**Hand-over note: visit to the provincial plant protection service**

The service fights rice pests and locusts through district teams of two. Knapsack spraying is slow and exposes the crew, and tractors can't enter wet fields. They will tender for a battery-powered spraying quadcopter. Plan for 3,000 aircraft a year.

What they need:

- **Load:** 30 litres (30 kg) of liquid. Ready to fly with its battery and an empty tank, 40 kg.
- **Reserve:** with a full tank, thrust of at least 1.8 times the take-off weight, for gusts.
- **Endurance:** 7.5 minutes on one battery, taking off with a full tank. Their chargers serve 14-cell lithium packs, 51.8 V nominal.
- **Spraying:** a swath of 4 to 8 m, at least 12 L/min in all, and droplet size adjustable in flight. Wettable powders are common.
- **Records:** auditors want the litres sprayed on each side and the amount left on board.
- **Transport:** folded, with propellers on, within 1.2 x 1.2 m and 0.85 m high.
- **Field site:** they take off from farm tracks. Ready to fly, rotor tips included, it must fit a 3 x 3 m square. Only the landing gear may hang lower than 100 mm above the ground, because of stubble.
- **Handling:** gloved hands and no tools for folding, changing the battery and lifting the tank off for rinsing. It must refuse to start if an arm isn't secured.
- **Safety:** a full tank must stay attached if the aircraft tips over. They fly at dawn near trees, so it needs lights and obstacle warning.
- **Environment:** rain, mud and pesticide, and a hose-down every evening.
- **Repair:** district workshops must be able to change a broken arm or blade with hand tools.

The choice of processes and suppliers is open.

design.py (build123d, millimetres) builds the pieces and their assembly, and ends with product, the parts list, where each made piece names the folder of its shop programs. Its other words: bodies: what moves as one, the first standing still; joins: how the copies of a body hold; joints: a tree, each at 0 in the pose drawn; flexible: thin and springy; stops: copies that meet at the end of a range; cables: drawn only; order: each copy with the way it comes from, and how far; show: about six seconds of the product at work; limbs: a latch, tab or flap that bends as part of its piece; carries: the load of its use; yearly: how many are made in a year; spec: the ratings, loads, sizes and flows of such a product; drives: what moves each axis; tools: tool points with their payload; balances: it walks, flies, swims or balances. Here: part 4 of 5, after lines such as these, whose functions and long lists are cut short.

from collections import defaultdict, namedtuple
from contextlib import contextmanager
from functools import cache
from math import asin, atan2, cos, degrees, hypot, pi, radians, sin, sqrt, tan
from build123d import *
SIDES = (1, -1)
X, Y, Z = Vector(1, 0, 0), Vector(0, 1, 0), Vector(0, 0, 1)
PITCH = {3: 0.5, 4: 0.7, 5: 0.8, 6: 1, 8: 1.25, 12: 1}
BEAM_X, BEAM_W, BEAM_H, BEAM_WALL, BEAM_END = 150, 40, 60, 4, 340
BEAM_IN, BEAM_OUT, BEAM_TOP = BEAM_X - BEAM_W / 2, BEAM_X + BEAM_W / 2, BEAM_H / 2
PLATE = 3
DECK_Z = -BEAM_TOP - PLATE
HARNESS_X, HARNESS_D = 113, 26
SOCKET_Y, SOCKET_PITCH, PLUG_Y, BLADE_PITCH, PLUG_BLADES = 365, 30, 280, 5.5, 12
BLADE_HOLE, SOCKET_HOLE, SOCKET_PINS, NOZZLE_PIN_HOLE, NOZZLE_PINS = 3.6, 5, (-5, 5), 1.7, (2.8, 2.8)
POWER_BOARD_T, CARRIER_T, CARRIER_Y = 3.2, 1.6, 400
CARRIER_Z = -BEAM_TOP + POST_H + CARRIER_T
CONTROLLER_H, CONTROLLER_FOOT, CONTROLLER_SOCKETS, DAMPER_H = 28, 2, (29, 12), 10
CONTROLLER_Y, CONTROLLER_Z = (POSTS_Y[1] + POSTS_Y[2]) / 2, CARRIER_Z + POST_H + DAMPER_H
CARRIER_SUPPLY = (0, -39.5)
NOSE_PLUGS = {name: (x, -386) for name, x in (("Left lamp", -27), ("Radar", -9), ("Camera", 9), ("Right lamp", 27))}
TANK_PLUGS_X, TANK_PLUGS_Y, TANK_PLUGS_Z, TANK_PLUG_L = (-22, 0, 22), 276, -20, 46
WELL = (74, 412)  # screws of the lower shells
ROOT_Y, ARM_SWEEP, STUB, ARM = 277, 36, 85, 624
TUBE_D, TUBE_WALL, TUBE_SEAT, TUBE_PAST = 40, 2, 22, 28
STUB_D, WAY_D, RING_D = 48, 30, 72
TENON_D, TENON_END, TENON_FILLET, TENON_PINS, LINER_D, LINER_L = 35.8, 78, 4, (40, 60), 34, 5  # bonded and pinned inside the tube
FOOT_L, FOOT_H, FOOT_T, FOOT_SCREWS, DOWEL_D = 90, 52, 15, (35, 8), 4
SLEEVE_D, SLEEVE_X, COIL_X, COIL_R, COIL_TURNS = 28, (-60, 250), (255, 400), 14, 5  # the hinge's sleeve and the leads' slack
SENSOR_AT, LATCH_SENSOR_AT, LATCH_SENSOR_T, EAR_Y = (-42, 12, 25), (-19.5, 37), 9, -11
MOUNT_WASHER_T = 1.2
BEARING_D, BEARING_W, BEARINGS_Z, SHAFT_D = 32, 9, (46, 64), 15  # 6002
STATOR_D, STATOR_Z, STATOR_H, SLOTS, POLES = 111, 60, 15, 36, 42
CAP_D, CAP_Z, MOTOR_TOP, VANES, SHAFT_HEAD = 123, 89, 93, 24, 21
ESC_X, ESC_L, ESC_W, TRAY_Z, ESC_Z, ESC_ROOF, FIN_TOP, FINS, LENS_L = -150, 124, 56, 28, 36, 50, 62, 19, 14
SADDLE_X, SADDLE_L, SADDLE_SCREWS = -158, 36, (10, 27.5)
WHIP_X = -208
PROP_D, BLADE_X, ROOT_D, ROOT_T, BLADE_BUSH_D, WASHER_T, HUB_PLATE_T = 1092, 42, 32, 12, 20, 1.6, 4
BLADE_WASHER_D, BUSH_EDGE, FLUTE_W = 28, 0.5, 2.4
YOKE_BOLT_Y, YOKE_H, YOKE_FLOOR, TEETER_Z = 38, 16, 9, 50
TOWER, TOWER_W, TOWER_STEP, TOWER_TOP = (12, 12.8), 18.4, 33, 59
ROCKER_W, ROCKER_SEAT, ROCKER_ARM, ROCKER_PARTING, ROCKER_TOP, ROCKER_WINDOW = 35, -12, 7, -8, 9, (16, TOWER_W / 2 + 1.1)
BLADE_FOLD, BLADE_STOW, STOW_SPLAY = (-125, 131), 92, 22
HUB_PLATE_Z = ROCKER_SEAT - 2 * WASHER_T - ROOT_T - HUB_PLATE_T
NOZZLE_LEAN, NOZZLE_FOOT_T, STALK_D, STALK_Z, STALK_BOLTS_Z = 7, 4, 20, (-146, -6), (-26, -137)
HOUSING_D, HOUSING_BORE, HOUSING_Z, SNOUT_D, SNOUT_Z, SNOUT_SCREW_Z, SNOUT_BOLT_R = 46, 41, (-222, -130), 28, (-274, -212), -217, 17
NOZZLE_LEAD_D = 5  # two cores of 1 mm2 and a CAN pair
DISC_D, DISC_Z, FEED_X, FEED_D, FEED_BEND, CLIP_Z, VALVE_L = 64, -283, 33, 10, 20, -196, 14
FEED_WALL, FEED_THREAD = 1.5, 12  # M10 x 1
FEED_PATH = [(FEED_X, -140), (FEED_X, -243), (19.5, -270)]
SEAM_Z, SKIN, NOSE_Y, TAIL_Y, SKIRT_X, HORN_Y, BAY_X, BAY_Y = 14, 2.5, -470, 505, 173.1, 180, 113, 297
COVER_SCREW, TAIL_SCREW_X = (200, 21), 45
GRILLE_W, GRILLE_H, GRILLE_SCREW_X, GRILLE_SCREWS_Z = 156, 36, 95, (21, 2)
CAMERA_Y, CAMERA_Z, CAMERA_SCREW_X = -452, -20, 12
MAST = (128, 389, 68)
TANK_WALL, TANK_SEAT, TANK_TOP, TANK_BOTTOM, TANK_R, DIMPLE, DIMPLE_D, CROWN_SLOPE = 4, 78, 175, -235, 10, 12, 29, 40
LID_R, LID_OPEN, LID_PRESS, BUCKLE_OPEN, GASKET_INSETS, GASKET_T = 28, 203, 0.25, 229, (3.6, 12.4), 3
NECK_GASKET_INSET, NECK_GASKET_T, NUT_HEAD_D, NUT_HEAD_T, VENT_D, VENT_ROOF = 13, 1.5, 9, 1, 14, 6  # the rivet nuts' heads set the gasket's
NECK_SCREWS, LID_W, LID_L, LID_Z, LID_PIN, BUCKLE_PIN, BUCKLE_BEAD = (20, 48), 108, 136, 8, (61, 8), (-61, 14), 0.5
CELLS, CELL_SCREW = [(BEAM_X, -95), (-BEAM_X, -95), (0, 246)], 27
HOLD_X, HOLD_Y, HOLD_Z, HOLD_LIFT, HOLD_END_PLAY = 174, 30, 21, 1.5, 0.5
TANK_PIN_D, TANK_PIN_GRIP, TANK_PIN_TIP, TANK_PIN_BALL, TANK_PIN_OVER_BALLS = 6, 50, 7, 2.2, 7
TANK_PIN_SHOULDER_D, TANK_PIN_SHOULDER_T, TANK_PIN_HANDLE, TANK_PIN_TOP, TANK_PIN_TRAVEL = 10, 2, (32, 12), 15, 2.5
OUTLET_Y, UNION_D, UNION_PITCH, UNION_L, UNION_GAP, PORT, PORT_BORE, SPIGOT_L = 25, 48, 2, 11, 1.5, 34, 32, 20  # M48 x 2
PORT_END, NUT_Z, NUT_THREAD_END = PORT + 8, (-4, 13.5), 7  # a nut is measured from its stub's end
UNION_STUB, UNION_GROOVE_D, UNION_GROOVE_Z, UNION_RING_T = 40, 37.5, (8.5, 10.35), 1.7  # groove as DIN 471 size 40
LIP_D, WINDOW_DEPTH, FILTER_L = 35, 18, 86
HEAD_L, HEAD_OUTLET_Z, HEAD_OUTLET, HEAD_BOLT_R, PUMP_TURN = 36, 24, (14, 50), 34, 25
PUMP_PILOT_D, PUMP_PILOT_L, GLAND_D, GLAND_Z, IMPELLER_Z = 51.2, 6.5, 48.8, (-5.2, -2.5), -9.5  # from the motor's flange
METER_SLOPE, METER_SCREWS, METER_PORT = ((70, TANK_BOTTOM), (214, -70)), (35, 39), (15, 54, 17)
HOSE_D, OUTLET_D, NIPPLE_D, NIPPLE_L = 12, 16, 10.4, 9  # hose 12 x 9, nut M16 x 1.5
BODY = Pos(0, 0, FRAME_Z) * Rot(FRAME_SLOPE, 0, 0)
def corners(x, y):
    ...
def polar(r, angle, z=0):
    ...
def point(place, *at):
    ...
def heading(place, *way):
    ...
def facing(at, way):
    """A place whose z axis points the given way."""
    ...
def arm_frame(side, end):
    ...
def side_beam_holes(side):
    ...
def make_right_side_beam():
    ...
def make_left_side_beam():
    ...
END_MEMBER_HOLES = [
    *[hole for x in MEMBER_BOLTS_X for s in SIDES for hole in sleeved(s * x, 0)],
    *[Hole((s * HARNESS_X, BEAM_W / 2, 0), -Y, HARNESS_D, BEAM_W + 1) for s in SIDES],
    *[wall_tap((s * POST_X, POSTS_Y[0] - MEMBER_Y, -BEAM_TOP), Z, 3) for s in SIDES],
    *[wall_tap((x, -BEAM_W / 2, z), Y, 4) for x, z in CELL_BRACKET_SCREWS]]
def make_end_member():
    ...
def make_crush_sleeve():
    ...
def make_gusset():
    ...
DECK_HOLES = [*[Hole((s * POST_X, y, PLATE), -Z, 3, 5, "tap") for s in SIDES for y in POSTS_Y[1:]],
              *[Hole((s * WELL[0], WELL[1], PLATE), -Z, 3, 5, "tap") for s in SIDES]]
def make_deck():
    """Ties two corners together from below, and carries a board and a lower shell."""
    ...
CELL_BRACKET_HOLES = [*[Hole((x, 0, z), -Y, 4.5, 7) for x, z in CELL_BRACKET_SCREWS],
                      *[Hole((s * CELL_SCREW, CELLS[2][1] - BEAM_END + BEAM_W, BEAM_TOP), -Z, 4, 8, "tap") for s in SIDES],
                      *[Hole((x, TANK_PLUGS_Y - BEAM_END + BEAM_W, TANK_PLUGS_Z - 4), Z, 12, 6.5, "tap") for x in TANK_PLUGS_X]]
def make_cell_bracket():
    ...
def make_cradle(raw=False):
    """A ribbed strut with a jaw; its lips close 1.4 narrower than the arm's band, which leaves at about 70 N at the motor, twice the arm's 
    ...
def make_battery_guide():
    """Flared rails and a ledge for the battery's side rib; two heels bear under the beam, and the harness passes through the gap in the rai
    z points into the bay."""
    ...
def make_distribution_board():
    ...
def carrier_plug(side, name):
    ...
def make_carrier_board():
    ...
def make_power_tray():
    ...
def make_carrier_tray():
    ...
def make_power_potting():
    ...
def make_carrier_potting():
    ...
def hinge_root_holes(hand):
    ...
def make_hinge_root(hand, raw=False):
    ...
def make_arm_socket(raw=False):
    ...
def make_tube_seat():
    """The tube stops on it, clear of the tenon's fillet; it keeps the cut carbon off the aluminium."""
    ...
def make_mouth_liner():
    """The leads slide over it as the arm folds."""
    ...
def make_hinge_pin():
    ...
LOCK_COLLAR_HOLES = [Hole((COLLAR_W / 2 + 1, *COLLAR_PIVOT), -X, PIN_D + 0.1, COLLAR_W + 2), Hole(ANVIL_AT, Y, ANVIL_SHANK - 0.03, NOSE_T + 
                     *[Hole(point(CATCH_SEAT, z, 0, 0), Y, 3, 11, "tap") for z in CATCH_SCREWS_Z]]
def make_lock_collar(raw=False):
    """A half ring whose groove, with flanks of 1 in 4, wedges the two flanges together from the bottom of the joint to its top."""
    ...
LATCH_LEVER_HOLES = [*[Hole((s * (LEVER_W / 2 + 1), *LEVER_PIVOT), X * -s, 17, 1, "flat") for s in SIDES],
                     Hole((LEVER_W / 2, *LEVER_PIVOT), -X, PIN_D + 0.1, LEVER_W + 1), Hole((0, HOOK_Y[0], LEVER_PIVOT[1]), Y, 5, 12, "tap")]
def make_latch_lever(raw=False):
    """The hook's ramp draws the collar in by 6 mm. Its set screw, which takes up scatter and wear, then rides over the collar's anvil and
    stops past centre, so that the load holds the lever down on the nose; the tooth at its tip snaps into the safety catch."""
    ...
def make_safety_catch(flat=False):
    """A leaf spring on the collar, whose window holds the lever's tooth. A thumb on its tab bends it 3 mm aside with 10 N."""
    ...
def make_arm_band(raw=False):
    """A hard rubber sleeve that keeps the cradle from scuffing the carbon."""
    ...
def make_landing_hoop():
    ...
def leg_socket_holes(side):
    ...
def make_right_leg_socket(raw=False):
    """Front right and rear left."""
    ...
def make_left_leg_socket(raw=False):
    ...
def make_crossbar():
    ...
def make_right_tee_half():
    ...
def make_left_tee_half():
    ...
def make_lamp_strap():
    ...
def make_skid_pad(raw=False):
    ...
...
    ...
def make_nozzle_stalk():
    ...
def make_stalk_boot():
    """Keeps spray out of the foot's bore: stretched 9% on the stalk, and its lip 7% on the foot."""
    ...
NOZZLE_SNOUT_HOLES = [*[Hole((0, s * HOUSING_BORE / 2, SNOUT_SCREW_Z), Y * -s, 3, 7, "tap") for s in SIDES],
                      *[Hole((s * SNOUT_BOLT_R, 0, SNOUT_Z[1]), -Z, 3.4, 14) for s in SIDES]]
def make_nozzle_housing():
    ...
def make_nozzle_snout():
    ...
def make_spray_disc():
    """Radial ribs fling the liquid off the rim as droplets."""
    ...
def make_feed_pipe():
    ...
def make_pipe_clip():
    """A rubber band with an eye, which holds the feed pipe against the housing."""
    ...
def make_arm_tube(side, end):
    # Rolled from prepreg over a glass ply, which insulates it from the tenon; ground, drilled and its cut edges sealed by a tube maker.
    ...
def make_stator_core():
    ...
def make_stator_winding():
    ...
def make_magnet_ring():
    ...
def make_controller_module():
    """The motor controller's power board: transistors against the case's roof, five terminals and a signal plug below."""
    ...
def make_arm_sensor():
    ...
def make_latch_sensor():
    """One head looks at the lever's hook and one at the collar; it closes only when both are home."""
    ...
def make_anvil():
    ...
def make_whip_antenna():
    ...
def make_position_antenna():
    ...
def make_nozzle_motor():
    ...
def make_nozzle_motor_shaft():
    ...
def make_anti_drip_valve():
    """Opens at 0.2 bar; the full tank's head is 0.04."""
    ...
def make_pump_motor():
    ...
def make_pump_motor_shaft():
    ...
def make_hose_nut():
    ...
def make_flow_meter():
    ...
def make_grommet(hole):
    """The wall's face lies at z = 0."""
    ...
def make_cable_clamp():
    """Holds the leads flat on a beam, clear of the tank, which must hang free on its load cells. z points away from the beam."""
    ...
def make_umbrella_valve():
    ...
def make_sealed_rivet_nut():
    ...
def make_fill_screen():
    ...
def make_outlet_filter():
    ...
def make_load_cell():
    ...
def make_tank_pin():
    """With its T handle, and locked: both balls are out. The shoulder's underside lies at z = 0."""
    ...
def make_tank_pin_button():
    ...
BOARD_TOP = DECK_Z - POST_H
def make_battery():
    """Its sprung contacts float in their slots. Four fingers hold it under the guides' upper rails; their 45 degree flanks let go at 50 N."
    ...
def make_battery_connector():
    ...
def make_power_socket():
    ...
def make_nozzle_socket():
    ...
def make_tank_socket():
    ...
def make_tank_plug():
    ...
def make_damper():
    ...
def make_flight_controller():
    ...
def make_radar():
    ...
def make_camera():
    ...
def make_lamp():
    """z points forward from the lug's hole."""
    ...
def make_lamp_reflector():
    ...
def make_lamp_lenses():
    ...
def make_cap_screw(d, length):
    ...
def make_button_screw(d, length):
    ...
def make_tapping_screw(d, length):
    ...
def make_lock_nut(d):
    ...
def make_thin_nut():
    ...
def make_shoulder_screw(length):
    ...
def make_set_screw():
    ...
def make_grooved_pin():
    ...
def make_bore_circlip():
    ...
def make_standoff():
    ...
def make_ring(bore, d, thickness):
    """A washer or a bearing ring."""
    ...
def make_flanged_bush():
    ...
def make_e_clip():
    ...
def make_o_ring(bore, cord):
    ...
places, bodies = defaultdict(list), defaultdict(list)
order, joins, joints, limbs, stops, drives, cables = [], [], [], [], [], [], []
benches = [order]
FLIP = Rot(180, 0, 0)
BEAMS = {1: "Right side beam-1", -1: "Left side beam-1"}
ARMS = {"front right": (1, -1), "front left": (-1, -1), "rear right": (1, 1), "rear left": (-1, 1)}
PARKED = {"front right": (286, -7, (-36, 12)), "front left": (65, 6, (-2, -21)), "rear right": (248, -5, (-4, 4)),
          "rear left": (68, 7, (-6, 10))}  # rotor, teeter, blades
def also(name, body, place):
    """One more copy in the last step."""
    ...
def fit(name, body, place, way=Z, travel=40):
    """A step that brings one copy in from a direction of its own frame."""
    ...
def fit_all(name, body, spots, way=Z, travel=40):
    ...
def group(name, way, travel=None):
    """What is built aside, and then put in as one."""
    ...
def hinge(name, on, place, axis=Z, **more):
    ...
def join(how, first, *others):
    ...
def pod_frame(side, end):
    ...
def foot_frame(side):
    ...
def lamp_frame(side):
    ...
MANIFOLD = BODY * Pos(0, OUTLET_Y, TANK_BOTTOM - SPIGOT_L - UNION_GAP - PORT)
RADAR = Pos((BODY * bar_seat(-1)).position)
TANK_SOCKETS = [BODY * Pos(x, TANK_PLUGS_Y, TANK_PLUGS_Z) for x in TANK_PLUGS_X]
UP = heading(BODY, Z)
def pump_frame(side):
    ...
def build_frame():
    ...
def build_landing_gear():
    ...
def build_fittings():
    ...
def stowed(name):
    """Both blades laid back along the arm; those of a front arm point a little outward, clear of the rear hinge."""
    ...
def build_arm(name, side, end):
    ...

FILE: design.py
def build_covers():
    def screws(name, seats):
        for at, out in seats:
            fit(name, "frame", BODY * facing(at, out), travel=14)

    with group("nose shell", heading(BODY, -Y), 120):
        fit("Nose shell", "frame", BODY)
        fit("Camera", "frame", BODY * Pos(0, CAMERA_Y, CAMERA_Z), -Z)
        fit_all("Button screw M3x8", "frame", [BODY * Pos(s * CAMERA_SCREW_X, CAMERA_Y, CAMERA_Z + SKIN) for s in SIDES])
        fit("Nose grille", "frame", BODY * Pos(0, GRILLE_BACK, SEAM_Z) * Plane.XZ.location, -Z, 12)
        screws("Tapping screw 2.9x9.5", face_screws(GRILLE_SCREW_X, NOSE_Y, GRILLE_SCREWS_Z[1]))
    fit("Tail shell", "frame", BODY, Y, 120)
    fit_all("Button screw M3x6", "frame", [BODY * Pos(x, y, DECK_Z - SKIN) * FLIP for x, y in corners(*WELL)])
    fit("Canopy", "frame", BODY, travel=60)
    screws("Tapping screw 2.9x9.5", face_screws(GRILLE_SCREW_X, NOSE_Y, GRILLE_SCREWS_Z[0]))
    with group("rear cover", UP, 60):
        x, y, z = MAST
        fit("Rear cover", "frame", BODY)
        fit_all("Position antenna", "frame", [BODY * Pos(s * x, y, z) for s in SIDES])
        fit_all("Thin nut", "frame", [BODY * Pos(s * x, y, z - SKIN) * FLIP for s in SIDES])
    screws("Tapping screw 2.2x9.5", face_screws(TAIL_SCREW_X, TAIL_Y, COVER_SCREW[1]))
    screws("Button screw M3x8", skirt_screws(1) + skirt_screws(-1))


def build_lid(tank):
    neck = BODY * NECK * Pos(0, 0, NUT_HEAD_T)
    join("crimp", tank, *fit_all("Sealed rivet nut", "frame", [BODY * NECK * Pos(x, y, 0) for x, y in corners(*NECK_SCREWS)]))
    gasket, ring = fit("Neck gasket", "frame", BODY * NECK), fit("Neck ring", "frame", neck)
    join("glue", gasket, ring)  # both gaskets are self-adhesive closed-cell EPDM foam, squeezed by a third
    fit_all("Cap screw M4x10", "frame", [neck * Pos(x, y, 3) for x, y in corners(*NECK_SCREWS)])
    join("rests", fit("Fill screen", "frame", neck, travel=60), ring)
    with group("lid", heading(neck, Z), 30):
        lid = fit("Tank lid", "lid", neck)
        join("glue", fit("Lid gasket", "lid", neck * Pos(0, 0, LID_ROOF - SKIN - GASKET_T), -Z), lid)
        join("snap", fit("Vent plug", "lid", neck * Pos(0, 0, LID_TOP)), lid, fit("Umbrella valve", "lid", neck * Pos(0, 0, LID_TOP + VENT_ROOF), -Z))
    join("press", fit("Lid pin", "frame", neck * facing((LID_PIN[0], -25, LID_PIN[1]), Y), -Z, 55), ring)
    buckle = fit("Lid buckle", "buckle", neck * Plane.XZ.location)
    benches[-1][-1] = {"put": [buckle], "path": [heading(neck, Z) * -2 * BUCKLE_BEAD, heading(neck, X) * -40]}
    pin = fit("Buckle pin", "lid", neck * facing((BUCKLE_PIN[0], -20, BUCKLE_PIN[1]), Y), -Z, 45)
    join("press", pin, lid)
    hinge("lid", "frame", neck * Pos(LID_PIN[0], 0, LID_PIN[1]), Y, range=[-LID_PRESS, LID_OPEN], after={"buckle": 45}, holds_by=[buckle, ring])
    # The bead leaves its groove only as the lid sinks further into its gasket.
    hinge("buckle", "lid", neck * Pos(BUCKLE_PIN[0], 0, BUCKLE_PIN[1]), Y, range=[0, BUCKLE_OPEN], after={"lid": -LID_PRESS}, holds_by=[buckle, ring])


def build_tank():
    def captive_nut(stub, place):
        fit("Union nut", "frame", place, -Z, 20)
        join("snap", fit("Union ring", "frame", place * Pos(0, 0, UNION_GROOVE_Z[0]), -Z, 20), stub)

    tank, outlet = fit("Tank", "frame", BODY), BODY * Pos(0, OUTLET_Y, TANK_BOTTOM)
    spigot = fit("Tank spigot", "frame", outlet, -Z)
    join("weld", spigot, tank)  # spin welded
    captive_nut(spigot, outlet * Pos(0, 0, -SPIGOT_L))
    join("rests", tank, *[f"Load cell-{k + 1}" for k in range(len(CELLS))])
    build_lid(tank)
    meter = BODY * METER
    join("crimp", tank, *fit_all("Sealed rivet nut", "frame", [meter * Pos(x, y, 0) for x, y in corners(*METER_SCREWS)]))
    fit("Flow meter", "frame", meter)
    fit_all("Cap screw M4x10", "frame", [meter * Pos(x, y, 4) for x, y in corners(*METER_SCREWS)])
    nuts = [BODY * Pos(*at) * FLIP for at in TANK_LUG_NUTS]
    join("crimp", tank, *fit_all("Sealed rivet nut", "frame", nuts))
    fit_all("Tank lug", "frame", [BODY * Plane((s * HOLD_X, HOLD_Y, TANK_LUG_Z), x_dir=X * s, z_dir=-Z).location for s in SIDES])
    fit_all("Lug screw, thread lock", "frame", [nut * Pos(0, 0, TANK_SEAT - TANK_LUG_Z + PLATE) for nut in nuts])
    with group("pump group", -UP, 30):
        fit("Manifold", "frame", MANIFOLD)
        for way in (Z, -Z, X, -X):
            fit("Union seal", "frame", MANIFOLD * facing(way * (PORT + UNION_GAP / 2), way))
        with group("filter", -UP, 110):
            window = MANIFOLD * Pos(0, 0, -PORT - UNION_GAP)
            fit("Filter window", "frame", window)
            fit("Outlet filter", "frame", window * Pos(0, 0, -WINDOW_DEPTH))
        fit("Union nut", "frame", window * FLIP)
        for side, name in ((1, "right pump"), (-1, "left pump")):
            at = pump_frame(side)
            pump, back = hinge(name, "frame", at), at * Pos(0, 0, HEAD_L)
            with group(name, X * side, 30):
                motor, shaft = fit("Pump motor", "frame", back), also("Pump motor shaft", pump, back)
                fit("Impeller", pump, back * Pos(0, 0, IMPELLER_Z), -Z)
                fit("Lock nut M3", pump, back * Pos(0, 0, IMPELLER_Z - 4) * FLIP)
                fit("Pump seal", "frame", back * Pos(0, 0, sum(GLAND_Z) / 2), -Z)
                head = fit("Pump head", "frame", at, -Z)
                captive_nut(head, at)
                fit_all("Cap screw M4x20", "frame", [at * Pos(spot + Z * HEAD_OUTLET_Z) * FLIP for spot in HEAD_BOLTS])
                fit("Hose nut", "frame", at * facing((*HEAD_OUTLET, HEAD_OUTLET_Z), Y))
            drives.append({"joint": pump, "by": [motor, shaft], "rated": 0.05, "peak": 0.1, "speed": 6000 * 6, "brake": False})

def pin_tank():
    """The balls lock behind the beam's inner wall, and keep the washer on a drawn pin. The washer keeps the pin's shoulder out of the lug's window."""
    for side, name in ((1, "right tank pin"), (-1, "left tank pin")):
        at = BODY * Plane((side * (BEAM_IN - HOLD_END_PLAY + TANK_PIN_GRIP), HOLD_Y, HOLD_Z), x_dir=Y, z_dir=X * side).location
        button = f"{name} button"
        with group(name, X * side, TANK_PIN_GRIP + TANK_PIN_TIP):
            pin = fit("Tank pin", "frame", at)
            also("Tank pin button", button, at)
            washer = fit("Tank pin washer", "frame", at * FLIP, travel=60)
        join("snap", pin, washer, BEAMS[side])
        joints.append({"name": button, "type": "slide", "on": "frame", "moves": button, "at": point(at, 0, 0, TANK_PIN_TOP), "axis": heading(at, -Z),
                       "range": [0, TANK_PIN_TRAVEL]})


def build_propeller(name, pod):
    turn, tip, folds = PARKED[name]
    rotor, yoke = f"{name} rotor", pod * Rot(0, 0, turn) * Pos(0, 0, MOTOR_TOP)
    pivot = yoke * Pos(0, 0, TEETER_Z)
    rocker = pivot * Rot(0, tip, 0)
    teeter = hinge(f"{name} teeter", rotor, pivot, Y, range=[-TEETER - tip, TEETER - tip], holds_by="load")
    seats = [rocker * Rot(0, 0, a) * Pos(BLADE_X, 0, HUB_PLATE_Z + HUB_PLATE_T) for a in (0, 180)]
    with group(f"{name} yoke", heading(yoke, Z), 20):
        post, buffer = fit("Hub yoke", rotor, yoke), fit("Teeter buffer", rotor, yoke, travel=55)
        join("press", post, buffer, *[fit("Flanged bush", rotor, pivot * facing(Y * s * TOWER_W / 2, Y * s), travel=12) for s in SIDES])
    fit_all("Cap screw M6x25", rotor, [yoke * Pos(0, s * YOKE_BOLT_Y, YOKE_H) for s in SIDES], travel=30)
    with group(f"{name} propeller", heading(yoke, Z), 50):
        plate = fit("Hub plate", teeter, rocker * Pos(0, 0, HUB_PLATE_Z))
        washers = fit_all("Blade washer", teeter, seats)
        for k, (seat, fold, washer) in enumerate(zip(seats, folds, washers), 1):
            hand = "Anticlockwise blade" if SPIN[name] > 0 else "Clockwise blade"
            root = seat * Pos(0, 0, WASHER_T + ROOT_T / 2) * Rot(0, 0, fold)
            with group(f"{name} blade {k}", heading(root, Z), 20):
                bush, blade = fit("Blade bush", f"{name} blade {k}", root), fit(hand, f"{name} blade {k}", root)
            join("overmould", blade, bush)
            hinge(f"{name} blade {k}", teeter, seat, range=sorted(SPIN[name] * stop - fold for stop in BLADE_FOLD), holds_by=[washer, blade])
        fit_all("Blade washer", teeter, [seat * Pos(0, 0, WASHER_T + ROOT_T) for seat in seats])
        fit("Hub rocker", teeter, rocker)
        # The shoulder is 1.2 short of the stack: the nut sets the blade's friction.
        fit_all("Shoulder screw 8x25", teeter, [rocker * Pos(s * BLADE_X, 0, ROCKER_SEAT + ROCKER_ARM) for s in SIDES])
        for piece, drop in (("Washer M6", HUB_PLATE_T), ("Lock nut M6", HUB_PLATE_T + WASHER_T)):
            fit_all(piece, teeter, [seat * Pos(0, 0, -drop) * FLIP for seat in seats], travel=12)
    fit("Shoulder screw 8x35", teeter, rocker * facing(Y * ROCKER_W / 2, Y), travel=50)
    for piece, out in (("Washer M6", ROCKER_W / 2), ("Lock nut M6", ROCKER_W / 2 + WASHER_T)):
        fit(piece, teeter, rocker * facing(Y * -out, -Y), travel=12)
    stops.extend({"joint": teeter, "at": s * TEETER - tip, "between": [plate, buffer]} for s in SIDES)


SPIN = {name: side * end for name, (side, end) in ARMS.items()}  # 1: anticlockwise from above

build_frame()
build_landing_gear()
build_fittings()
for arm_name, corner in ARMS.items():
    build_arm(arm_name, *corner)
build_covers()
with group("tank", UP, 480):
    build_tank()
pin_tank()
fit_all("Tank plug", "frame", TANK_SOCKETS[::2], -Z, 12)
also("Meter plug", "frame", TANK_SOCKETS[1])
for arm_name, corner in ARMS.items():
    build_propeller(arm_name, pod_frame(*corner))
join("snap", fit("Battery", "frame", BODY, travel=290), "Battery guide-1", "Battery guide-2")


# ---------------------------------------------------------------- harness and hoses

def cable(d, finish, *legs):
    """A run through the corner points of its legs, each (body, frame, points); every corner is rounded."""
    route = [(body, point(frame, at)) for body, frame, points in legs for at in points]
    runs = [b[1] - a[1] for a, b in zip(route, route[1:])]
    wanted = [0, *[4 * d * tan(radians(a.get_angle(b)) / 2) + 1 for a, b in zip(runs, runs[1:])], 0]
    share = [min(1, (run.length - 1) / max(a + b, 1)) for run, a, b in zip(runs, wanted, wanted[1:])]
    ways = [run.normalized() for run in runs]
    through = [[*route[0], ways[0]]]
    for k, (body, at) in enumerate(route[1:-1], 1):
        back = wanted[k] * min(share[k - 1], share[k])
        through += [[body, at - ways[k - 1] * back, ways[k - 1]], [body, at + ways[k] * back, ways[k]]]
    cables.append({"d": d, "finish": finish, "through": through + [[*route[-1], ways[-1]]]})


def through_hinge(name, y, z, x=HARNESS_X, coiled=True):
    """The legs from inside the frame, through beam and hinge, into the tube; y counts toward the hinge pin. Behind the sleeve the leads are
    set to a spiral before they are pulled in; it gives the 220 mm that folding takes, and draws them back."""
    side, end = ARMS[name]
    at, y = arm_frame(side, end), -side * end * y
    bend, quarters = point(BODY.inverse() * at, -STUB, y, z), 4 * COIL_TURNS
    coil = [(COIL_X[0] + (COIL_X[1] - COIL_X[0]) * (k + 0.5) / quarters, *tuple(polar(COIL_R * sqrt(2), degrees(atan2(z, y)) + 45 + 90 * k))[:2])
            for k in range(quarters)]
    inside = coil if coiled else [(COIL_X[0] + 25, 0, 0), (COIL_X[1], 0, 0)]
    return [("frame", BODY, [(side * x, bend.Y, bend.Z), bend]), (f"{name} arm", at, [(TENON_END, y, z), (SLEEVE_X[1], y, z), *inside])]


def rear_slot(side, slot):
    """Forward through the rear member's hole, at its middle or at a place around it."""
    x, z, _ = Vector(HARNESS_X, 0) + polar(7.5 if slot else 0, 60 * slot)
    return [(side * x, y, z) for y in (BEAM_END + 24, BEAM_END - BEAM_W - 6)]


def from_carrier(side, plug, slot):
    way, (x, y) = rear_slot(side, slot), carrier_plug(side, plug)
    return [(x, CARRIER_Y + y, CARRIER_Z + 9 * (plug == "nozzle")), (x, CARRIER_Y + y - 5, 20 + way[0][2]), *way]


def from_controller(side, socket, z):
    at = (side * CONTROLLER_SOCKETS[0], CONTROLLER_Y + socket * CONTROLLER_SOCKETS[1])
    return [(*at, CONTROLLER_Z + CONTROLLER_H), (*at, z)]


def over_tank_plug(side, plug, slot, x, *legs):
    """From the carrier to a socket under the rear load cell, and on from its plug, which is undone to lift the tank out."""
    at = (x, TANK_PLUGS_Y)
    cable(4, "black rubber", ("frame", BODY, from_carrier(side, plug, slot) + [(side * 95, TANK_PLUGS_Y, 8), (*at, 10 if x else 17), (*at, TANK_PLUGS_Z + 12)]))
    cable(4, "black rubber", ("frame", BODY, [(*at, TANK_PLUGS_Z - TANK_PLUG_L), (*at, TANK_PLUGS_Z - TANK_PLUG_L - 25)]), *legs)


def over_rear_member(side, z, lane):
    """Aft along a beam, and over the rear member inside the cover's horn."""
    top = 42 + 4.5 * lane
    return [*along_beam(side, z, -160, 160), (side * 127, 205, z), (side * 126, 250, top), (side * 122, 345, top)]


def from_nose(plug, x, z):
    """From a small plug of the distribution board, over the deck's edge and out under the front member."""
    at = NOSE_PLUGS[plug]
    return [(*at, BOARD_TOP), (*at, z), (x, at[1], z), (x, -362, DECK_Z - 13), (x, -322, DECK_Z - 13), (x, -318, -95)]


def along_beam(side, z, y0, y1):
    return [(side * (BEAM_IN - 6.5), y, z) for y in (y0, y1)]


def wire_arm(name, side, end):
    arm, pod = f"{name} arm", pod_frame(side, end)
    for s, colour in ((1, "red silicone"), (-1, "black silicone")):
        socket, x, z = side * SOCKET_PITCH * (2 if end < 0 else 1) + 5 * s, HARNESS_X - end * 3.5, 3.4 * s
        lead = [(socket, -SOCKET_Y, BOARD_TOP + 8), (socket, -SOCKET_Y, z), (side * x, -SOCKET_Y, z)]
        if end > 0:
            lead += [(side * x, -288, z), *along_beam(side, z - 5, -232, 180), (side * x, 235, z)]
        cable(6, colour, ("frame", BODY, lead), *through_hinge(name, -7, z, x),
              (arm, pod, [(SADDLE_X + 7, s * 6.5, 0), (SADDLE_X + 7, s * 6.5, ESC_Z)]))
    signal = from_carrier(side, "rear motor", 0)[:-1] if end > 0 else [*from_carrier(side, "front motor", 5), *along_beam(side, -15, 235, -225),
                                                                       (side * HARNESS_X, -256, 0)]
    cable(4, "black rubber", ("frame", BODY, signal), *through_hinge(name, -3, 8.5), (arm, pod, [(SADDLE_X - 7, 0, 8), (SADDLE_X - 7, 0, ESC_Z)]))
    for y in (-11, 0, 11):
        cable(6, "black silicone", (arm, pod, [(ESC_OUT - 12.5, y, ESC_Z + 0.2), (ESC_OUT + 5, y, ESC_Z + 0.2), (-64, y, 43), (-50, y, 43),
                                               (-44, y, STATOR_Z - 5)]))
    # A corrugated conduit, 28 x 23, bonded into the root, slides in the arm: it keeps hose and leads to a 40 mm radius and out of the closing joint.
    cable(SLEEVE_D, "black plastic", ("frame", arm_frame(side, end), [X * SLEEVE_X[0], X * -LINER_L]),
          (arm, arm_frame(side, end), [X * LINER_L, X * SLEEVE_X[1]]))
    x, y, z = SENSOR_AT
    switch = [(x - 7, -side * end * y, z + 3), (x - 16, -side * end * y, z + 4)]
    link = [(LATCH_SENSOR_AT[0] - 8, EAR_Y - 2, LATCH_SENSOR_AT[1] + 5), (x + 3, EAR_Y - 2, LATCH_SENSOR_AT[1] + 5), (x, y - 6, z + 16), (x, y - 6, z + 6)]
    cable(2, "black rubber", ("frame", arm_frame(side, end), [(a, -side * end * b, c) for a, b, c in link]))
    plug = from_carrier(side, "rear switch" if end > 0 else "front switch", 4.5 + end)[::-1]
    way = [(side * 110, 352, 38), *plug[2:]] if end > 0 else [(side * 119, -288, 38), (side * 120, -262, -22), *along_beam(side, -22, -240, 235),
                                                              *plug]
    cable(2, "black rubber", ("frame", arm_frame(side, end), switch),
          ("frame", BODY, [(side * 178, -290 if end < 0 else 296, 37), (side * 135, end * 305, 39), *way]))


def plumb(name, side):
    arm, pod, nozzle, meter = f"{name} arm", pod_frame(side, 1), foot_frame(side) * NOZZLE, BODY * METER
    x, y, z = METER_PORT
    outlet = Vector(*HEAD_OUTLET, HEAD_OUTLET_Z)
    bow = [(side * 105, 245, -110), (side * 100, 325, -125), (side * 36, 305, -110)]  # the hose's slack
    cable(HOSE_D, "white plastic", ("frame", pump_frame(side), [outlet + Y, outlet + Y * 40]),
          ("frame", meter, [(-side * x, -y - 28, z), (-side * x, -y, z)]))
    cable(HOSE_D, "white plastic", ("frame", meter, [(-side * x, y, z), (-side * x, y + 42, z)]), ("frame", BODY, bow),
          *through_hinge(name, 5.3, 0, 30, False),
          (arm, pod, [(SADDLE_X, -side * 6, -9), (-30, -side * 9, 2), (48, -side * 3, 2), (50, 0, -70)]),
          (arm, nozzle, [(FEED_X, 0, -90), (FEED_X, 0, FEED_PATH[0][1] + VALVE_L)]))
    cable(NOZZLE_LEAD_D, "black rubber", ("frame", BODY, from_carrier(side, "nozzle", 4)[:-1]), *through_hinge(name, -2, -8.5, HARNESS_X - 4),
          (arm, pod, [(SADDLE_X - 20, side * 7, -9), (-40, side * 3, 0), (0, 0, 0), (0, 0, -42)]),
          (arm, nozzle, [(-5, 0, STALK_BOLTS_Z[0] + 5), (-5, 0, SNOUT_Z[1] + 48)]))
    over_tank_plug(side, "pump", 3, TANK_PLUGS_X[1 + side], ("frame", meter, [(-side * 70, 80, 6), (-side * 70, -80, 6)]),
                   ("frame", pump_frame(side), [(0, 70, HEAD_L + 22), (0, 30, HEAD_L + 22)]))
    cable(3, "black rubber", ("frame", BODY, from_controller(side, 1, 40) + [(side * 112, 410, 20), rear_slot(side, 1)[0]]),
          *through_hinge(name, 2, 9.5, HARNESS_X + 4), (arm, pod, [(WHIP_X, 0, -8), (WHIP_X, 0, -TUBE_D / 2)]))


def wire_body():
    for side in SIDES:
        x, y = CELLS[0]
        cable(3, "black rubber", ("frame", BODY, from_carrier(side, "cell", 2) + along_beam(side, 14, 235, y + 70) + [(side * 124, y + 25, 45),
                                                                                                                  (side * 120, y, 45), (side * (x - 17), y, 45)]))
        x, y, z = MAST
        cable(3, "black rubber", ("frame", BODY, [(side * x, y, z - 10), (side * x, y, 42), *from_controller(side, 0, 42)[::-1]]))
        x, y = carrier_plug(side, "controller")
        socket = Vector(side * CONTROLLER_SOCKETS[0], CONTROLLER_Y + 30, CONTROLLER_Z + 14)
        cable(4, "black rubber", ("frame", BODY, [(x, CARRIER_Y + y, CARRIER_Z), (x, CARRIER_Y + y, socket.Z), (side * 3, socket.Y + 35, socket.Z),
                                                  socket + Y * 35, socket]))
        cable(3, "black rubber", ("frame", BODY, from_nose("Right lamp" if side > 0 else "Left lamp", side * 107, -16) + [(side * 122, -335, -185)]),
              ("frame", lamp_frame(side), [(-side * 24, -25, -45), (-side * 20, -25, 18)]))
    cable(3, "black rubber", ("frame", BODY, from_carrier(1, "tank", 6) + [(110, 262, 10), (60, 258, 45), (20, 258, 45)]))
    over_tank_plug(-1, "tank", 6, TANK_PLUGS_X[1], ("frame", BODY * METER, [(0, 80, 6), (0, 33, 6)]))
    cable(3, "black rubber", ("frame", BODY, [(1.7, CAMERA_Y, CAMERA_Z), (1.7, CAMERA_Y, 0), (*NOSE_PLUGS["Camera"], 0),
                                              (*NOSE_PLUGS["Camera"], BOARD_TOP)]))
    cable(4, "black rubber", ("frame", BODY, from_nose("Radar", -102, -8)), ("frame", RADAR, [(-90, 30, -32), (-75, 0, -32), (-RADAR_W / 2, 0, -30)]))
    cable(3, "black rubber", ("frame", BODY, [(-1.7, CAMERA_Y, CAMERA_Z), (-1.7, CAMERA_Y, 9), (-HARNESS_X, -385, 9), (-HARNESS_X, -290, 9),
                                              (-HARNESS_X, -250, 3),
                                              (-120, -200, 3), *over_rear_member(-1, 8.5, 1), (0, 385, 44), *from_controller(1, -1, 42)[::-1]]))
    cable(3, "black rubber", ("frame", RADAR, [(-RADAR_W / 2, 12, -30), (-68, 12, -32), (-82, 38, -32)]),
          ("frame", BODY, [(-112, -305, -90), (-118, -262, -25.5), (-118, -195, -25.5), *over_rear_member(-1, 4, 0),
                           *from_controller(-1, -1, 42)[::-1]]))
    for lane, (s, colour) in enumerate(((-1, "black silicone"), (1, "red silicone"))):
        plug = (SOCKET_PINS[lane], CARRIER_Y + CARRIER_SUPPLY[1])
        cable(4, colour, ("frame", BODY, [(5 * s, -SOCKET_Y, BOARD_TOP + 8), (5 * s, -SOCKET_Y, 14 - 3 * s), (HARNESS_X, -378, 8.7 * s),
                                          (HARNESS_X, -290, 8.7 * s),
                                          (114, -250, 1 + 2.3 * s), (116, -200, 1 + 2.3 * s), *over_rear_member(1, 4 + 4.5 * lane, lane), (*plug, 42),
                                          (*plug, CARRIER_Z + 8)]))


for arm_name, (arm_side, arm_end) in ARMS.items():
    wire_arm(arm_name, arm_side, arm_end)
    if arm_end > 0:
        plumb(arm_name, arm_side)
wire_body()


def each_arm(joint, value, ends=SIDES):
    return {f"{name} {joint}": value(name) if callable(value) else value for name, (_, end) in ARMS.items() if end in ends}


def stow(joint):
    return each_arm(joint, lambda name: stowed(name)[f"{name} {joint}"])


def spraying(turns):
    """The rotors end with their hubs across the arms, ready to fold."""
    rotors = each_arm("rotor", lambda name: SPIN[name] * 360 * turns + stowed(name)[f"{name} rotor"])
    return {**rotors, **each_arm("disc", -720 * turns, [1]), "right pump": 720 * turns, "left pump": 720 * turns}


def thread(d, start, end, male=False, pitch=None):
    return {"male": male, "d": d, "pitch": pitch or PITCH[d], "from": Vector(start), "to": Vector(end)}


def tapped(holes):
    return [thread(h.d, h.at, Vector(h.at) + Vector(h.along).normalized() * h.depth) for h in holes if h.kind == "tap"]


def union_thread(start, way):
    return thread(UNION_D, start, Vector(start) + way * UNION_L, True, UNION_PITCH)


def made(folder, material, finish, threads=()):
    return {"folder": folder, "material": material, "finish": finish, **({"threads": list(threads)} if threads else {})}


def bought(name, material, finish, grams, threads=()):
    return {"bought": name, "material": material, "finish": finish, "grams": grams, **({"threads": list(threads)} if threads else {})}


if __name__ == "__main__":
    assembly = Compound(children=[
        *[place * piece for piece in [make_right_side_beam()] for place in places["Right side beam"]],  # Right side beam
        *[place * piece for piece in [make_hinge_root(-1)] for place in places["Left hinge root"]],  # Left hinge root
        *[place * piece for piece in [make_ring(0, DOWEL_D, 10)] for place in places["Dowel"]],  # Dowel
        *[place * piece for piece in [make_cap_screw(6, 12)] for place in places["Cap screw M6x12"]],  # Cap screw M6x12
        *[place * piece for piece in [make_flanged_bush()] for place in places["Flanged bush"]],  # Flanged bush
        *[place * piece for piece in [make_mouth_liner()] for place in places["Mouth liner"]],  # Mouth liner
        *[place * piece for piece in [make_arm_sensor()] for place in places["Arm sensor"]],  # Arm sensor
        *[place * piece for piece in [make_latch_sensor()] for place in places["Latch sensor"]],  # Latch sensor
        *[place * piece for piece in [make_button_screw(3, 10)] for place in places["Button screw M3x10"]],  # Button screw M3x10
        *[place * piece for piece in [make_hinge_root(1)] for place in places["Right hinge root"]],  # Right hinge root
        *[place * piece for piece in [make_end_member()] for place in places["End member"]],  # End member
        *[place * piece for piece in [make_left_side_beam()] for place in places["Left side beam"]],  # Left side beam
        *[place * piece for piece in [make_crush_sleeve()] for place in places["Crush sleeve"]],  # Crush sleeve
        *[place * piece for piece in [make_gusset()] for place in places["Gusset"]],  # Gusset
        *[place * piece for piece in [make_deck()] for place in places["Deck"]],  # Deck
        *[place * piece for piece in [make_grommet(WAY_D + 6)] for place in places["Beam grommet"]],  # Beam grommet
        *[place * piece for piece in [make_grommet(HARNESS_D)] for place in places["Member grommet"]],  # Member grommet
        *[place * piece for piece in [make_cap_screw(6, 75)] for place in places["Cap screw M6x75"]],  # Cap screw M6x75
        *[place * piece for piece in [make_lock_nut(6)] for place in places["Lock nut M6"]],  # Lock nut M6
        *[place * piece for piece in [make_landing_hoop()] for place in places["Landing hoop"]],  # Landing hoop
        *[place * piece for piece in [make_left_leg_socket()] for place in places["Left leg socket"]],  # Left leg socket
        *[place * piece for piece in [make_right_leg_socket()] for place in places["Right leg socket"]],  # Right leg socket
        *[place * piece for piece in [make_cap_screw(5, 45)] for place in places["Cap screw M5x45"]],  # Cap screw M5x45
        *[place * piece for piece in [make_lock_nut(5)] for place in places["Lock nut M5"]],  # Lock nut M5
        *[place * piece for piece in [make_skid_pad()] for place in places["Skid pad"]],  # Skid pad
        *[place * piece for piece in [make_cap_screw(4, 45)] for place in places["Cap screw M4x45"]],  # Cap screw M4x45
        *[place * piece for piece in [make_lock_nut(4)] for place in places["Lock nut M4"]],  # Lock nut M4
        *[place * piece for piece in [make_lamp_strap()] for place in places["Lamp strap"]],  # Lamp strap
        *[place * piece for piece in [make_lamp()] for place in places["Lamp"]],  # Lamp
        *[place * piece for piece in [make_lamp_reflector()] for place in places["Lamp reflector"]],  # Lamp reflector
        *[place * piece for piece in [make_lamp_lenses()] for place in places["Lamp lenses"]],  # Lamp lenses
        *[place * piece for piece in [make_cap_screw(4, 20)] for place in places["Cap screw M4x20"]],  # Cap screw M4x20
        *[place * piece for piece in [make_left_tee_half()] for place in places["Left tee half"]],  # Left tee half
        *[place * piece for piece in [make_right_tee_half()] for place in places["Right tee half"]],  # Right tee half
        *[place * piece for piece in [make_crossbar()] for place in places["Crossbar"]],  # Crossbar
        *[place * piece for piece in [make_cap_screw(3, 14)] for place in places["Cap screw M3x14"]],  # Cap screw M3x14
        *[place * piece for piece in [make_lock_nut(3)] for place in places["Lock nut M3"]],  # Lock nut M3
        *[place * piece for piece in [make_cap_screw(4, 40)] for place in places["Cap screw M4x40"]],  # Cap screw M4x40
        *[place * piece for piece in [make_radar()] for place in places["Radar"]],  # Radar
        *[place * piece for piece in [make_radar_bracket()] for place in places["Radar bracket"]],  # Radar bracket
        *[place * piece for piece in [make_cap_screw(4, 10)] for place in places["Cap screw M4x10"]],  # Cap screw M4x10
        *[place * piece for piece in [make_cap_screw(4, 35)] for place in places["Cap screw M4x35"]],  # Cap screw M4x35
        *[place * piece for piece in [make_cradle()] for place in places["Cradle"]],  # Cradle
        *[place * piece for piece in [make_cell_bracket()] for place in places["Cell bracket"]],  # Cell bracket
        *[place * piece for piece in [make_tank_socket()] for place in places["Tank socket"]],  # Tank socket
        *[place * piece for piece in [make_tank_socket()] for place in places["Meter socket"]],  # Meter socket
        *[place * piece for piece in [make_load_cell()] for place in places["Load cell"]],  # Load cell
        *[place * piece for piece in [make_cable_clamp()] for place in places["Cable clamp"]],  # Cable clamp
        *[place * piece for piece in [make_button_screw(3, 6)] for place in places["Button screw M3x6"]],  # Button screw M3x6
        *[place * piece for piece in [make_battery_guide()] for place in places["Battery guide"]],  # Battery guide
        *[place * piece for piece in [make_button_screw(4, 8)] for place in places["Button screw M4x8"]],  # Button screw M4x8
        *[place * piece for piece in [make_standoff()] for place in places["Standoff"]],  # Standoff
        *[place * piece for piece in [make_distribution_board()] for place in places["Distribution board"]],  # Distribution board
        *[place * piece for piece in [make_battery_connector()] for place in places["Battery connector"]],  # Battery connector
        *[place * piece for piece in [make_power_socket()] for place in places["Power socket"]],  # Power socket
        *[place * piece for piece in [make_power_tray()] for place in places["Power tray"]],  # Power tray
        *[place * piece for piece in [make_power_potting()] for place in places["Power potting"]],  # Power potting
        *[place * piece for piece in [make_button_screw(3, 8)] for place in places["Button screw M3x8"]],  # Button screw M3x8
        *[place * piece for piece in [make_carrier_board()] for place in places["Carrier board"]],  # Carrier board
        *[place * piece for piece in [make_nozzle_socket()] for place in places["Nozzle socket"]],  # Nozzle socket
        *[place * piece for piece in [make_carrier_tray()] for place in places["Carrier tray"]],  # Carrier tray
        *[place * piece for piece in [make_carrier_potting()] for place in places["Carrier potting"]],  # Carrier potting
        *[place * piece for piece in [make_damper()] for place in places["Damper"]],  # Damper
        *[place * piece for piece in [make_flight_controller()] for place in places["Flight controller"]],  # Flight controller
        *[place * piece for piece in [make_arm_tube(1, -1)] for place in places["Front right arm tube"]],  # Front right arm tube
        *[place * piece for piece in [make_arm_band()] for place in places["Arm band"]],  # Arm band
        *[place * piece for piece in [make_grooved_pin()] for place in places["Grooved pin"]],  # Grooved pin
        *[place * piece for piece in [make_arm_socket()] for place in places["Arm socket"]],  # Arm socket
        *[place * piece for piece in [make_tube_seat()] for place in places["Tube seat"]],  # Tube seat
        *[place * piece for piece in [make_mount_half()] for place in places["Mount half"]],  # Mount half
        *[place * piece for piece in [make_mount_sleeve()] for place in places["Mount sleeve"]],  # Mount sleeve
        *[place * piece for piece in [make_ring(5.3, 15, MOUNT_WASHER_T)] for place in places["Mount washer"]],  # Mount washer
        *[place * piece for piece in [make_motor_base()] for place in places["Motor base"]],  # Motor base
        *[place * piece for piece in [make_ring(21, BEARING_D, BEARING_W)] for place in places["Motor bearing outer ring"]],  # Motor bearing outer ring
        *[place * piece for piece in [make_ring(SHAFT_D, 20.4, BEARING_W)] for place in places["Motor bearing inner ring"]],  # Motor bearing inner ring
        *[place * piece for piece in [make_outer_spacer()] for place in places["Outer spacer"]],  # Outer spacer
        *[place * piece for piece in [make_inner_spacer()] for place in places["Inner spacer"]],  # Inner spacer
        *[place * piece for piece in [make_bore_circlip()] for place in places["Bore circlip"]],  # Bore circlip
        *[place * piece for piece in [make_stator_core()] for place in places["Stator core"]],  # Stator core
        *[place * piece for piece in [make_stator_winding()] for place in places["Stator winding"]],  # Stator winding
        *[place * piece for piece in [make_rotor_cap()] for place in places["Rotor cap"]],  # Rotor cap
        *[place * piece for piece in [make_motor_shaft()] for place in places["Motor shaft"]],  # Motor shaft
        *[place * piece for piece in [make_rotor_can()] for place in places["Rotor can"]],  # Rotor can
        *[place * piece for piece in [make_magnet_ring()] for place in places["Magnet ring"]],  # Magnet ring
        *[place * piece for piece in [make_ring(6.4, 18, WASHER_T)] for place in places["Shaft washer"]],  # Shaft washer
        *[place * piece for piece in [make_controller_tray()] for place in places["Controller tray"]],  # Controller tray
        *[place * piece for piece in [make_tray_strap()] for place in places["Tray strap"]],  # Tray strap
        *[place * piece for piece in [make_tapping_screw(3.5, 16)] for place in places["Tapping screw 3.5x16"]],  # Tapping screw 3.5x16
        *[place * piece for piece in [make_controller_case()] for place in places["Controller case"]],  # Controller case
        *[place * piece for piece in [make_controller_module()] for place in places["Controller module"]],  # Controller module
        *[place * piece for piece in [make_tapping_screw(2.9, 13)] for place in places["Tapping screw 2.9x13"]],  # Tapping screw 2.9x13
        *[place * piece for piece in [make_controller_lens()] for place in places["Controller lens"]],  # Controller lens
        *[place * piece for piece in [make_controller_bumper()] for place in places["Controller bumper"]],  # Controller bumper
        *[place * piece for piece in [make_motor_guard()] for place in places["Motor guard"]],  # Motor guard
        *[place * piece for piece in [make_cap_screw(4, 12)] for place in places["Cap screw M4x12"]],  # Cap screw M4x12
        *[place * piece for piece in [make_hinge_pin()] for place in places["Hinge pin"]],  # Hinge pin
        *[place * piece for piece in [make_e_clip()] for place in places["E-clip"]],  # E-clip
        *[place * piece for piece in [make_lock_collar()] for place in places["Lock collar"]],  # Lock collar
        *[place * piece for piece in [make_anvil()] for place in places["Anvil"]],  # Anvil
        *[place * piece for piece in [make_shoulder_screw(30)] for place in places["Shoulder screw 8x30"]],  # Shoulder screw 8x30
        *[place * piece for piece in [make_ring(8.4, 16, WASHER_T)] for place in places["Nylon washer"]],  # Nylon washer
        *[place * piece for piece in [make_latch_lever()] for place in places["Latch lever"]],  # Latch lever
        *[place * piece for piece in [make_ring(8.4, 16, 0.5)] for place in places["Wave washer"]],  # Wave washer
        *[place * piece for piece in [make_set_screw()] for place in places["Set screw"]],  # Set screw
        *[place * piece for piece in [make_safety_catch()] for place in places["Safety catch"]],  # Safety catch
        *[place * piece for piece in [make_arm_tube(-1, -1)] for place in places["Front left arm tube"]],  # Front left arm tube
        *[place * piece for piece in [make_arm_tube(1, 1)] for place in places["Rear right arm tube"]],  # Rear right arm tube
        *[place * piece for piece in [make_whip_antenna()] for place in places["Whip antenna"]],  # Whip antenna
        *[place * piece for piece in [make_stalk_foot()] for place in places["Stalk foot"]],  # Stalk foot
        *[place * piece for piece in [make_cap_screw(5, 90)] for place in places["Cap screw M5x90"]],  # Cap screw M5x90
        *[place * piece for piece in [make_nozzle_snout()] for place in places["Nozzle snout"]],  # Nozzle snout
        *[place * piece for piece in [make_nozzle_motor()] for place in places["Nozzle motor"]],  # Nozzle motor
        *[place * piece for piece in [make_nozzle_motor_shaft()] for place in places["Nozzle motor shaft"]],  # Nozzle motor shaft

        *[place * piece for piece in [make_cap_screw(3, 20)] for place in places["Cap screw M3x20"]],  # Cap screw M3x20
        *[place * piece for piece in [make_ring(11, 16, 5)] for place in places["Nozzle bearing outer ring"]],  # Nozzle bearing outer ring
        *[place * piece for piece in [make_ring(8, 10.6, 5)] for place in places["Nozzle bearing inner ring"]],  # Nozzle bearing inner ring
        *[place * piece for piece in [make_nozzle_housing()] for place in places["Nozzle housing"]],  # Nozzle housing
        *[place * piece for piece in [make_pipe_clip()] for place in places["Pipe clip"]],  # Pipe clip
        *[place * piece for piece in [make_feed_pipe()] for place in places["Feed pipe"]],  # Feed pipe
        *[place * piece for piece in [make_anti_drip_valve()] for place in places["Anti-drip valve"]],  # Anti-drip valve
        *[place * piece for piece in [make_spray_disc()] for place in places["Spray disc"]],  # Spray disc
        *[place * piece for piece in [make_nozzle_stalk()] for place in places["Nozzle stalk"]],  # Nozzle stalk
        *[place * piece for piece in [make_stalk_boot()] for place in places["Stalk boot"]],  # Stalk boot
        *[place * piece for piece in [make_arm_tube(-1, 1)] for place in places["Rear left arm tube"]],  # Rear left arm tube
        *[place * piece for piece in [make_nose_shell()] for place in places["Nose shell"]],  # Nose shell
        *[place * piece for piece in [make_camera()] for place in places["Camera"]],  # Camera
        *[place * piece for piece in [make_nose_grille()] for place in places["Nose grille"]],  # Nose grille
        *[place * piece for piece in [make_tapping_screw(2.9, 9.5)] for place in places["Tapping screw 2.9x9.5"]],  # Tapping screw 2.9x9.5
        *[place * piece for piece in [make_tail_shell()] for place in places["Tail shell"]],  # Tail shell
        *[place * piece for piece in [make_canopy()] for place in places["Canopy"]],  # Canopy
        *[place * piece for piece in [make_rear_cover()] for place in places["Rear cover"]],  # Rear cover
        *[place * piece for piece in [make_position_antenna()] for place in places["Position antenna"]],  # Position antenna
        *[place * piece for piece in [make_thin_nut()] for place in places["Thin nut"]],  # Thin nut
        *[place * piece for piece in [make_tapping_screw(2.2, 9.5)] for place in places["Tapping screw 2.2x9.5"]],  # Tapping screw 2.2x9.5
        *[place * piece for piece in [make_tank()] for place in places["Tank"]],  # Tank
        *[place * piece for piece in [make_tank_spigot()] for place in places["Tank spigot"]],  # Tank spigot
        *[place * piece for piece in [make_sealed_rivet_nut()] for place in places["Sealed rivet nut"]],  # Sealed rivet nut
        *[place * piece for piece in [make_neck_gasket()] for place in places["Neck gasket"]],  # Neck gasket
        *[place * piece for piece in [make_neck_ring()] for place in places["Neck ring"]],  # Neck ring
        *[place * piece for piece in [make_fill_screen()] for place in places["Fill screen"]],  # Fill screen
        *[place * piece for piece in [make_tank_lid()] for place in places["Tank lid"]],  # Tank lid
        *[place * piece for piece in [make_lid_gasket()] for place in places["Lid gasket"]],  # Lid gasket
        *[place * piece for piece in [make_vent_plug()] for place in places["Vent plug"]],  # Vent plug
        *[place * piece for piece in [make_umbrella_valve()] for place in places["Umbrella valve"]],  # Umbrella valve
        *[place * piece for piece in [make_ring(0, 3, 50)] for place in places["Lid pin"]],  # Lid pin
        *[place * piece for piece in [make_lid_buckle()] for place in places["Lid buckle"]],  # Lid buckle
        *[place * piece for piece in [make_ring(0, 3, 40)] for place in places["Buckle pin"]],  # Buckle pin
        *[place * piece for piece in [make_flow_meter()] for place in places["Flow meter"]],  # Flow meter
        *[place * piece for piece in [make_manifold()] for place in places["Manifold"]],  # Manifold
        *[place * piece for piece in [make_union_nut()] for place in places["Union nut"]],  # Union nut
        *[place * piece for piece in [make_ring(UNION_GROOVE_D, 43, UNION_RING_T)] for place in places["Union ring"]],  # Union ring
        *[place * piece for piece in [make_o_ring(LIP_D, 2)] for place in places["Union seal"]],  # Union seal
        *[place * piece for piece in [make_filter_window()] for place in places["Filter window"]],  # Filter window
        *[place * piece for piece in [make_outlet_filter()] for place in places["Outlet filter"]],  # Outlet filter
        *[place * piece for piece in [make_pump_motor()] for place in places["Pump motor"]],  # Pump motor
        *[place * piece for piece in [make_pump_motor_shaft()] for place in places["Pump motor shaft"]],  # Pump motor shaft
        *[place * piece for piece in [make_impeller()] for place in places["Impeller"]],  # Impeller
        *[place * piece for piece in [make_o_ring(48, 2)] for place in places["Pump seal"]],  # Pump seal
        *[place * piece for piece in [make_pump_head()] for place in places["Pump head"]],  # Pump head
        *[place * piece for piece in [make_hose_nut()] for place in places["Hose nut"]],  # Hose nut
        *[place * piece for piece in [make_tank_lug()] for place in places["Tank lug"]],  # Tank lug
        *[place * piece for piece in [make_cap_screw(4, 10)] for place in places["Lug screw, thread lock"]],  # Lug screw, thread lock
        *[place * piece for piece in [make_tank_pin()] for place in places["Tank pin"]],  # Tank pin
        *[place * piece for piece in [make_tank_pin_button()] for place in places["Tank pin button"]],  # Tank pin button
        *[place * piece for piece in [make_ring(6.4, 18, WASHER_T)] for place in places["Tank pin washer"]],  # Tank pin washer
        *[place * piece for piece in [make_tank_plug()] for place in places["Tank plug"]],  # Tank plug
        *[place * piece for piece in [make_tank_plug()] for place in places["Meter plug"]],  # Meter plug
        *[place * piece for piece in [make_hub_yoke()] for place in places["Hub yoke"]],  # Hub yoke
        *[place * piece for piece in [make_teeter_buffer()] for place in places["Teeter buffer"]],  # Teeter buffer
        *[place * piece for piece in [make_cap_screw(6, 25)] for place in places["Cap screw M6x25"]],  # Cap screw M6x25
        *[place * piece for piece in [make_hub_rocker()] for place in places["Hub rocker"]],  # Hub rocker
        *[place * piece for piece in [make_clockwise_blade()] for place in places["Clockwise blade"]],  # Clockwise blade
        *[place * piece for piece in [make_blade_bush()] for place in places["Blade bush"]],  # Blade bush
        *[place * piece for piece in [make_ring(8.4, BLADE_WASHER_D, WASHER_T)] for place in places["Blade washer"]],  # Blade washer
        *[place * piece for piece in [make_hub_plate()] for place in places["Hub plate"]],  # Hub plate
        *[place * piece for piece in [make_shoulder_screw(25)] for place in places["Shoulder screw 8x25"]],  # Shoulder screw 8x25
        *[place * piece for piece in [make_ring(6.4, 12, WASHER_T)] for place in places["Washer M6"]],  # Washer M6
        *[place * piece for piece in [make_shoulder_screw(ROCKER_W)] for place in places["Shoulder screw 8x35"]],  # Shoulder screw 8x35
        *[place * piece for piece in [make_anticlockwise_blade()] for place in places["Anticlockwise blade"]],  # Anticlockwise blade
        *[place * piece for piece in [make_battery()] for place in places["Battery"]],  # Battery
    ])

product = {
    "name": "Crop-spraying quadcopter, 30 litres",
    "yearly": 3000,
    "pieces": {
        "Right side beam": made("right_side_beam", "aluminium 6061-T6", "black anodised", tapped(side_beam_holes(1))),
        "Left hinge root": made("left_hinge_root", "aluminium 7075-T73", "black anodised", tapped(hinge_root_holes(-1))),
        "Mouth liner": made("mouth_liner", "rubber EPDM", "black rubber"),
        "Right hinge root": made("right_hinge_root", "aluminium 7075-T73", "black anodised", tapped(hinge_root_holes(1))),
        "End member": made("end_member", "aluminium 6061-T6", "black anodised", tapped(END_MEMBER_HOLES)),
        "Left side beam": made("left_side_beam", "aluminium 6061-T6", "black anodised", tapped(side_beam_holes(-1))),
        "Crush sleeve": made("crush_sleeve", "aluminium 6061-T6", "black anodised"),
        "Gusset": made("gusset", "aluminium 5052-H32", "black anodised"),
        "Deck": made("deck", "aluminium 5052-H32", "black anodised", tapped(DECK_HOLES)),
        "Landing hoop": made("landing_hoop", "aluminium 6061-T6", "black anodised"),
        "Left leg socket": made("left_leg_socket", "aluminium 6061-T6", "black anodised", tapped(leg_socket_holes(-1))),
        "Right leg socket": made("right_leg_socket", "aluminium 6061-T6", "black anodised", tapped(leg_socket_holes(1))),
        "Skid pad": made("skid_pad", "rubber EPDM", "black rubber"),
        "Lamp strap": made("lamp_strap", "PA6-GF30", "black plastic"),
        "Left tee half": made("left_tee_half", "PA6-GF30", "black plastic"),
        "Right tee half": made("right_tee_half", "PA6-GF30", "black plastic"),
        "Crossbar": made("crossbar", "aluminium 6061-T6", "black anodised"),
        "Radar bracket": made("radar_bracket", "aluminium 6061-T6", "black anodised"),
        "Cradle": made("cradle", "PA6-GF30", "black plastic"),
        "Cell bracket": made("cell_bracket", "aluminium 6061-T6", "black anodised", tapped(CELL_BRACKET_HOLES)),
        "Battery guide": made("battery_guide", "PA6-GF30", "black plastic"),
        "Distribution board": made("distribution_board", "FR4", "green plastic"),
        "Carrier board": made("carrier_board", "FR4", "green plastic"),
        "Power tray": made("power_tray", "PC V0", "black plastic"),
        "Carrier tray": made("carrier_tray", "PC V0", "black plastic"),
        "Tube seat": made("tube_seat", "PA6-GF30", "black plastic"),
        "Mount sleeve": made("mount_sleeve", "aluminium 6061-T6", "black anodised"),
        "Safety catch": {**made("safety_catch", "stainless spring steel 301", "black paint"), "flexible": True},
        "Teeter buffer": made("teeter_buffer", "rubber EPDM", "black rubber"),
        "Blade bush": made("blade_bush", "aluminium 6061-T6", "black anodised"),
        "Arm band": made("arm_band", "rubber EPDM", "black rubber"),
        "Arm socket": made("arm_socket", "aluminium 7075-T73", "black anodised"),
        "Mount half": made("mount_half", "PA6-GF30", "black plastic"),
        "Motor base": made("motor_base", "aluminium 6061-T6", "#9aa0a6 anodised", tapped(MOTOR_BASE_HOLES)),
        "Outer spacer": made("outer_spacer", "aluminium 6061-T6", "aluminium"),
        "Inner spacer": made("inner_spacer", "aluminium 6061-T6", "aluminium"),
        "Rotor cap": made("rotor_cap", "aluminium 6061-T6", "#b4b9be anodised", tapped(ROTOR_CAP_HOLES)),
        "Motor shaft": made("motor_shaft", "stainless steel 303", "stainless steel", tapped(MOTOR_SHAFT_HOLES)),
        "Rotor can": made("rotor_can", "mild steel S235", "#a9b0b8 paint"),
        "Controller tray": made("controller_tray", "PA6-GF30", "black plastic"),
        "Tray strap": made("tray_strap", "PA6-GF30", "black plastic"),
        "Controller case": made("controller_case", "aluminium 6061-T6", "#a4a8ac anodised"),
        "Controller lens": made("controller_lens", "PC", "#eeeeee plastic"),
        "Controller bumper": made("controller_bumper", "rubber EPDM", "black rubber"),
        "Motor guard": made("motor_guard", "foam", "#77797c foam"),
        "Hinge pin": made("hinge_pin", "stainless steel 304", "stainless steel"),
        "Lock collar": made("lock_collar", "aluminium 7075-T73", "black anodised", tapped(LOCK_COLLAR_HOLES)),
        "Latch lever": made("latch_lever", "aluminium 6061-T6", "black anodised", tapped(LATCH_LEVER_HOLES)),
        "Stalk foot": made("stalk_foot", "aluminium 6061-T6", "black anodised"),
        "Nozzle snout": made("nozzle_snout", "aluminium 6061-T6", "black anodised", tapped(NOZZLE_SNOUT_HOLES)),
        "Nozzle housing": made("nozzle_housing", "aluminium 6061-T6", "black anodised"),
        "Pipe clip": made("pipe_clip", "rubber EPDM", "black rubber"),
        "Feed pipe": made("feed_pipe", "stainless steel 316", "black paint",
                          [thread(FEED_D, FEED_PATH[0], Vector(FEED_PATH[0]) - Y * FEED_THREAD, True, 1)]),
        "Spray disc": made("spray_disc", "acetal (POM)", "black plastic"),
        "Nozzle stalk": made("nozzle_stalk", "aluminium 6061-T6", "black anodised"),
        "Stalk boot": made("stalk_boot", "rubber EPDM", "black rubber"),
        "Nose shell": made("nose_shell", "ASA", "#7d858c plastic"),
        "Nose grille": made("nose_grille", "PC", "#2a2a2e plastic"),
        "Tail shell": made("tail_shell", "ASA", "#7d858c plastic"),
        "Canopy": made("canopy", "ASA", "#f47b26 plastic"),
        "Rear cover": made("rear_cover", "ASA", "#f47b26 plastic"),
        "Tank": made("tank", "HDPE", "white plastic"),
        "Tank lug": made("tank_lug", "aluminium 5052-H32", "black anodised"),
        "Tank spigot": made("tank_spigot", "HDPE", "white plastic"),
        "Neck gasket": made("neck_gasket", "foam", "black foam"),
        "Neck ring": made("neck_ring", "PA6-GF30", "black plastic"),
        "Tank lid": made("tank_lid", "PA6-GF30", "black plastic"),
        "Lid gasket": made("lid_gasket", "foam", "black foam"),
        "Vent plug": made("vent_plug", "TPE", "#d8322c plastic"),
        "Lid buckle": made("lid_buckle", "acetal (POM)", "black plastic"),
        "Manifold": made("manifold", "PP", "#e4e4e8 plastic", [union_thread(way * PORT_END, -way) for way in (X, -X, Z, -Z)]),
        "Union nut": made("union_nut", "PP", "black plastic", [thread(UNION_D, Z * NUT_Z[0], Z * NUT_THREAD_END, pitch=UNION_PITCH)]),
        "Filter window": made("filter_window", "PP", "#e4e4e8 plastic"),
        "Impeller": made("impeller", "acetal (POM)", "white plastic"),
        "Pump head": made("pump_head", "PP-GF30", "#56626c plastic",
                          [thread(OUTLET_D, (*HEAD_OUTLET, HEAD_OUTLET_Z), Vector(*HEAD_OUTLET, HEAD_OUTLET_Z) - Y * 11, True, 1.5)]),
        "Hub yoke": made("hub_yoke", "aluminium 6061-T6", "black anodised"),
        "Hub rocker": made("hub_rocker", "aluminium 6061-T6", "black anodised", tapped(HUB_ROCKER_HOLES)),
        "Clockwise blade": made("clockwise_blade", "PA6-GF30", "#1c1a17 plastic"),
        "Hub plate": made("hub_plate", "aluminium 6061-T6", "black anodised"),
        "Anticlockwise blade": made("anticlockwise_blade", "PA6-GF30", "#1c1a17 plastic"),
        "Flanged bush": bought("flanged plain bush 8 x 10 x 10, flange 15, plastic", "filled pa6 with solid lubricant", "dark grey plastic", 0.55),
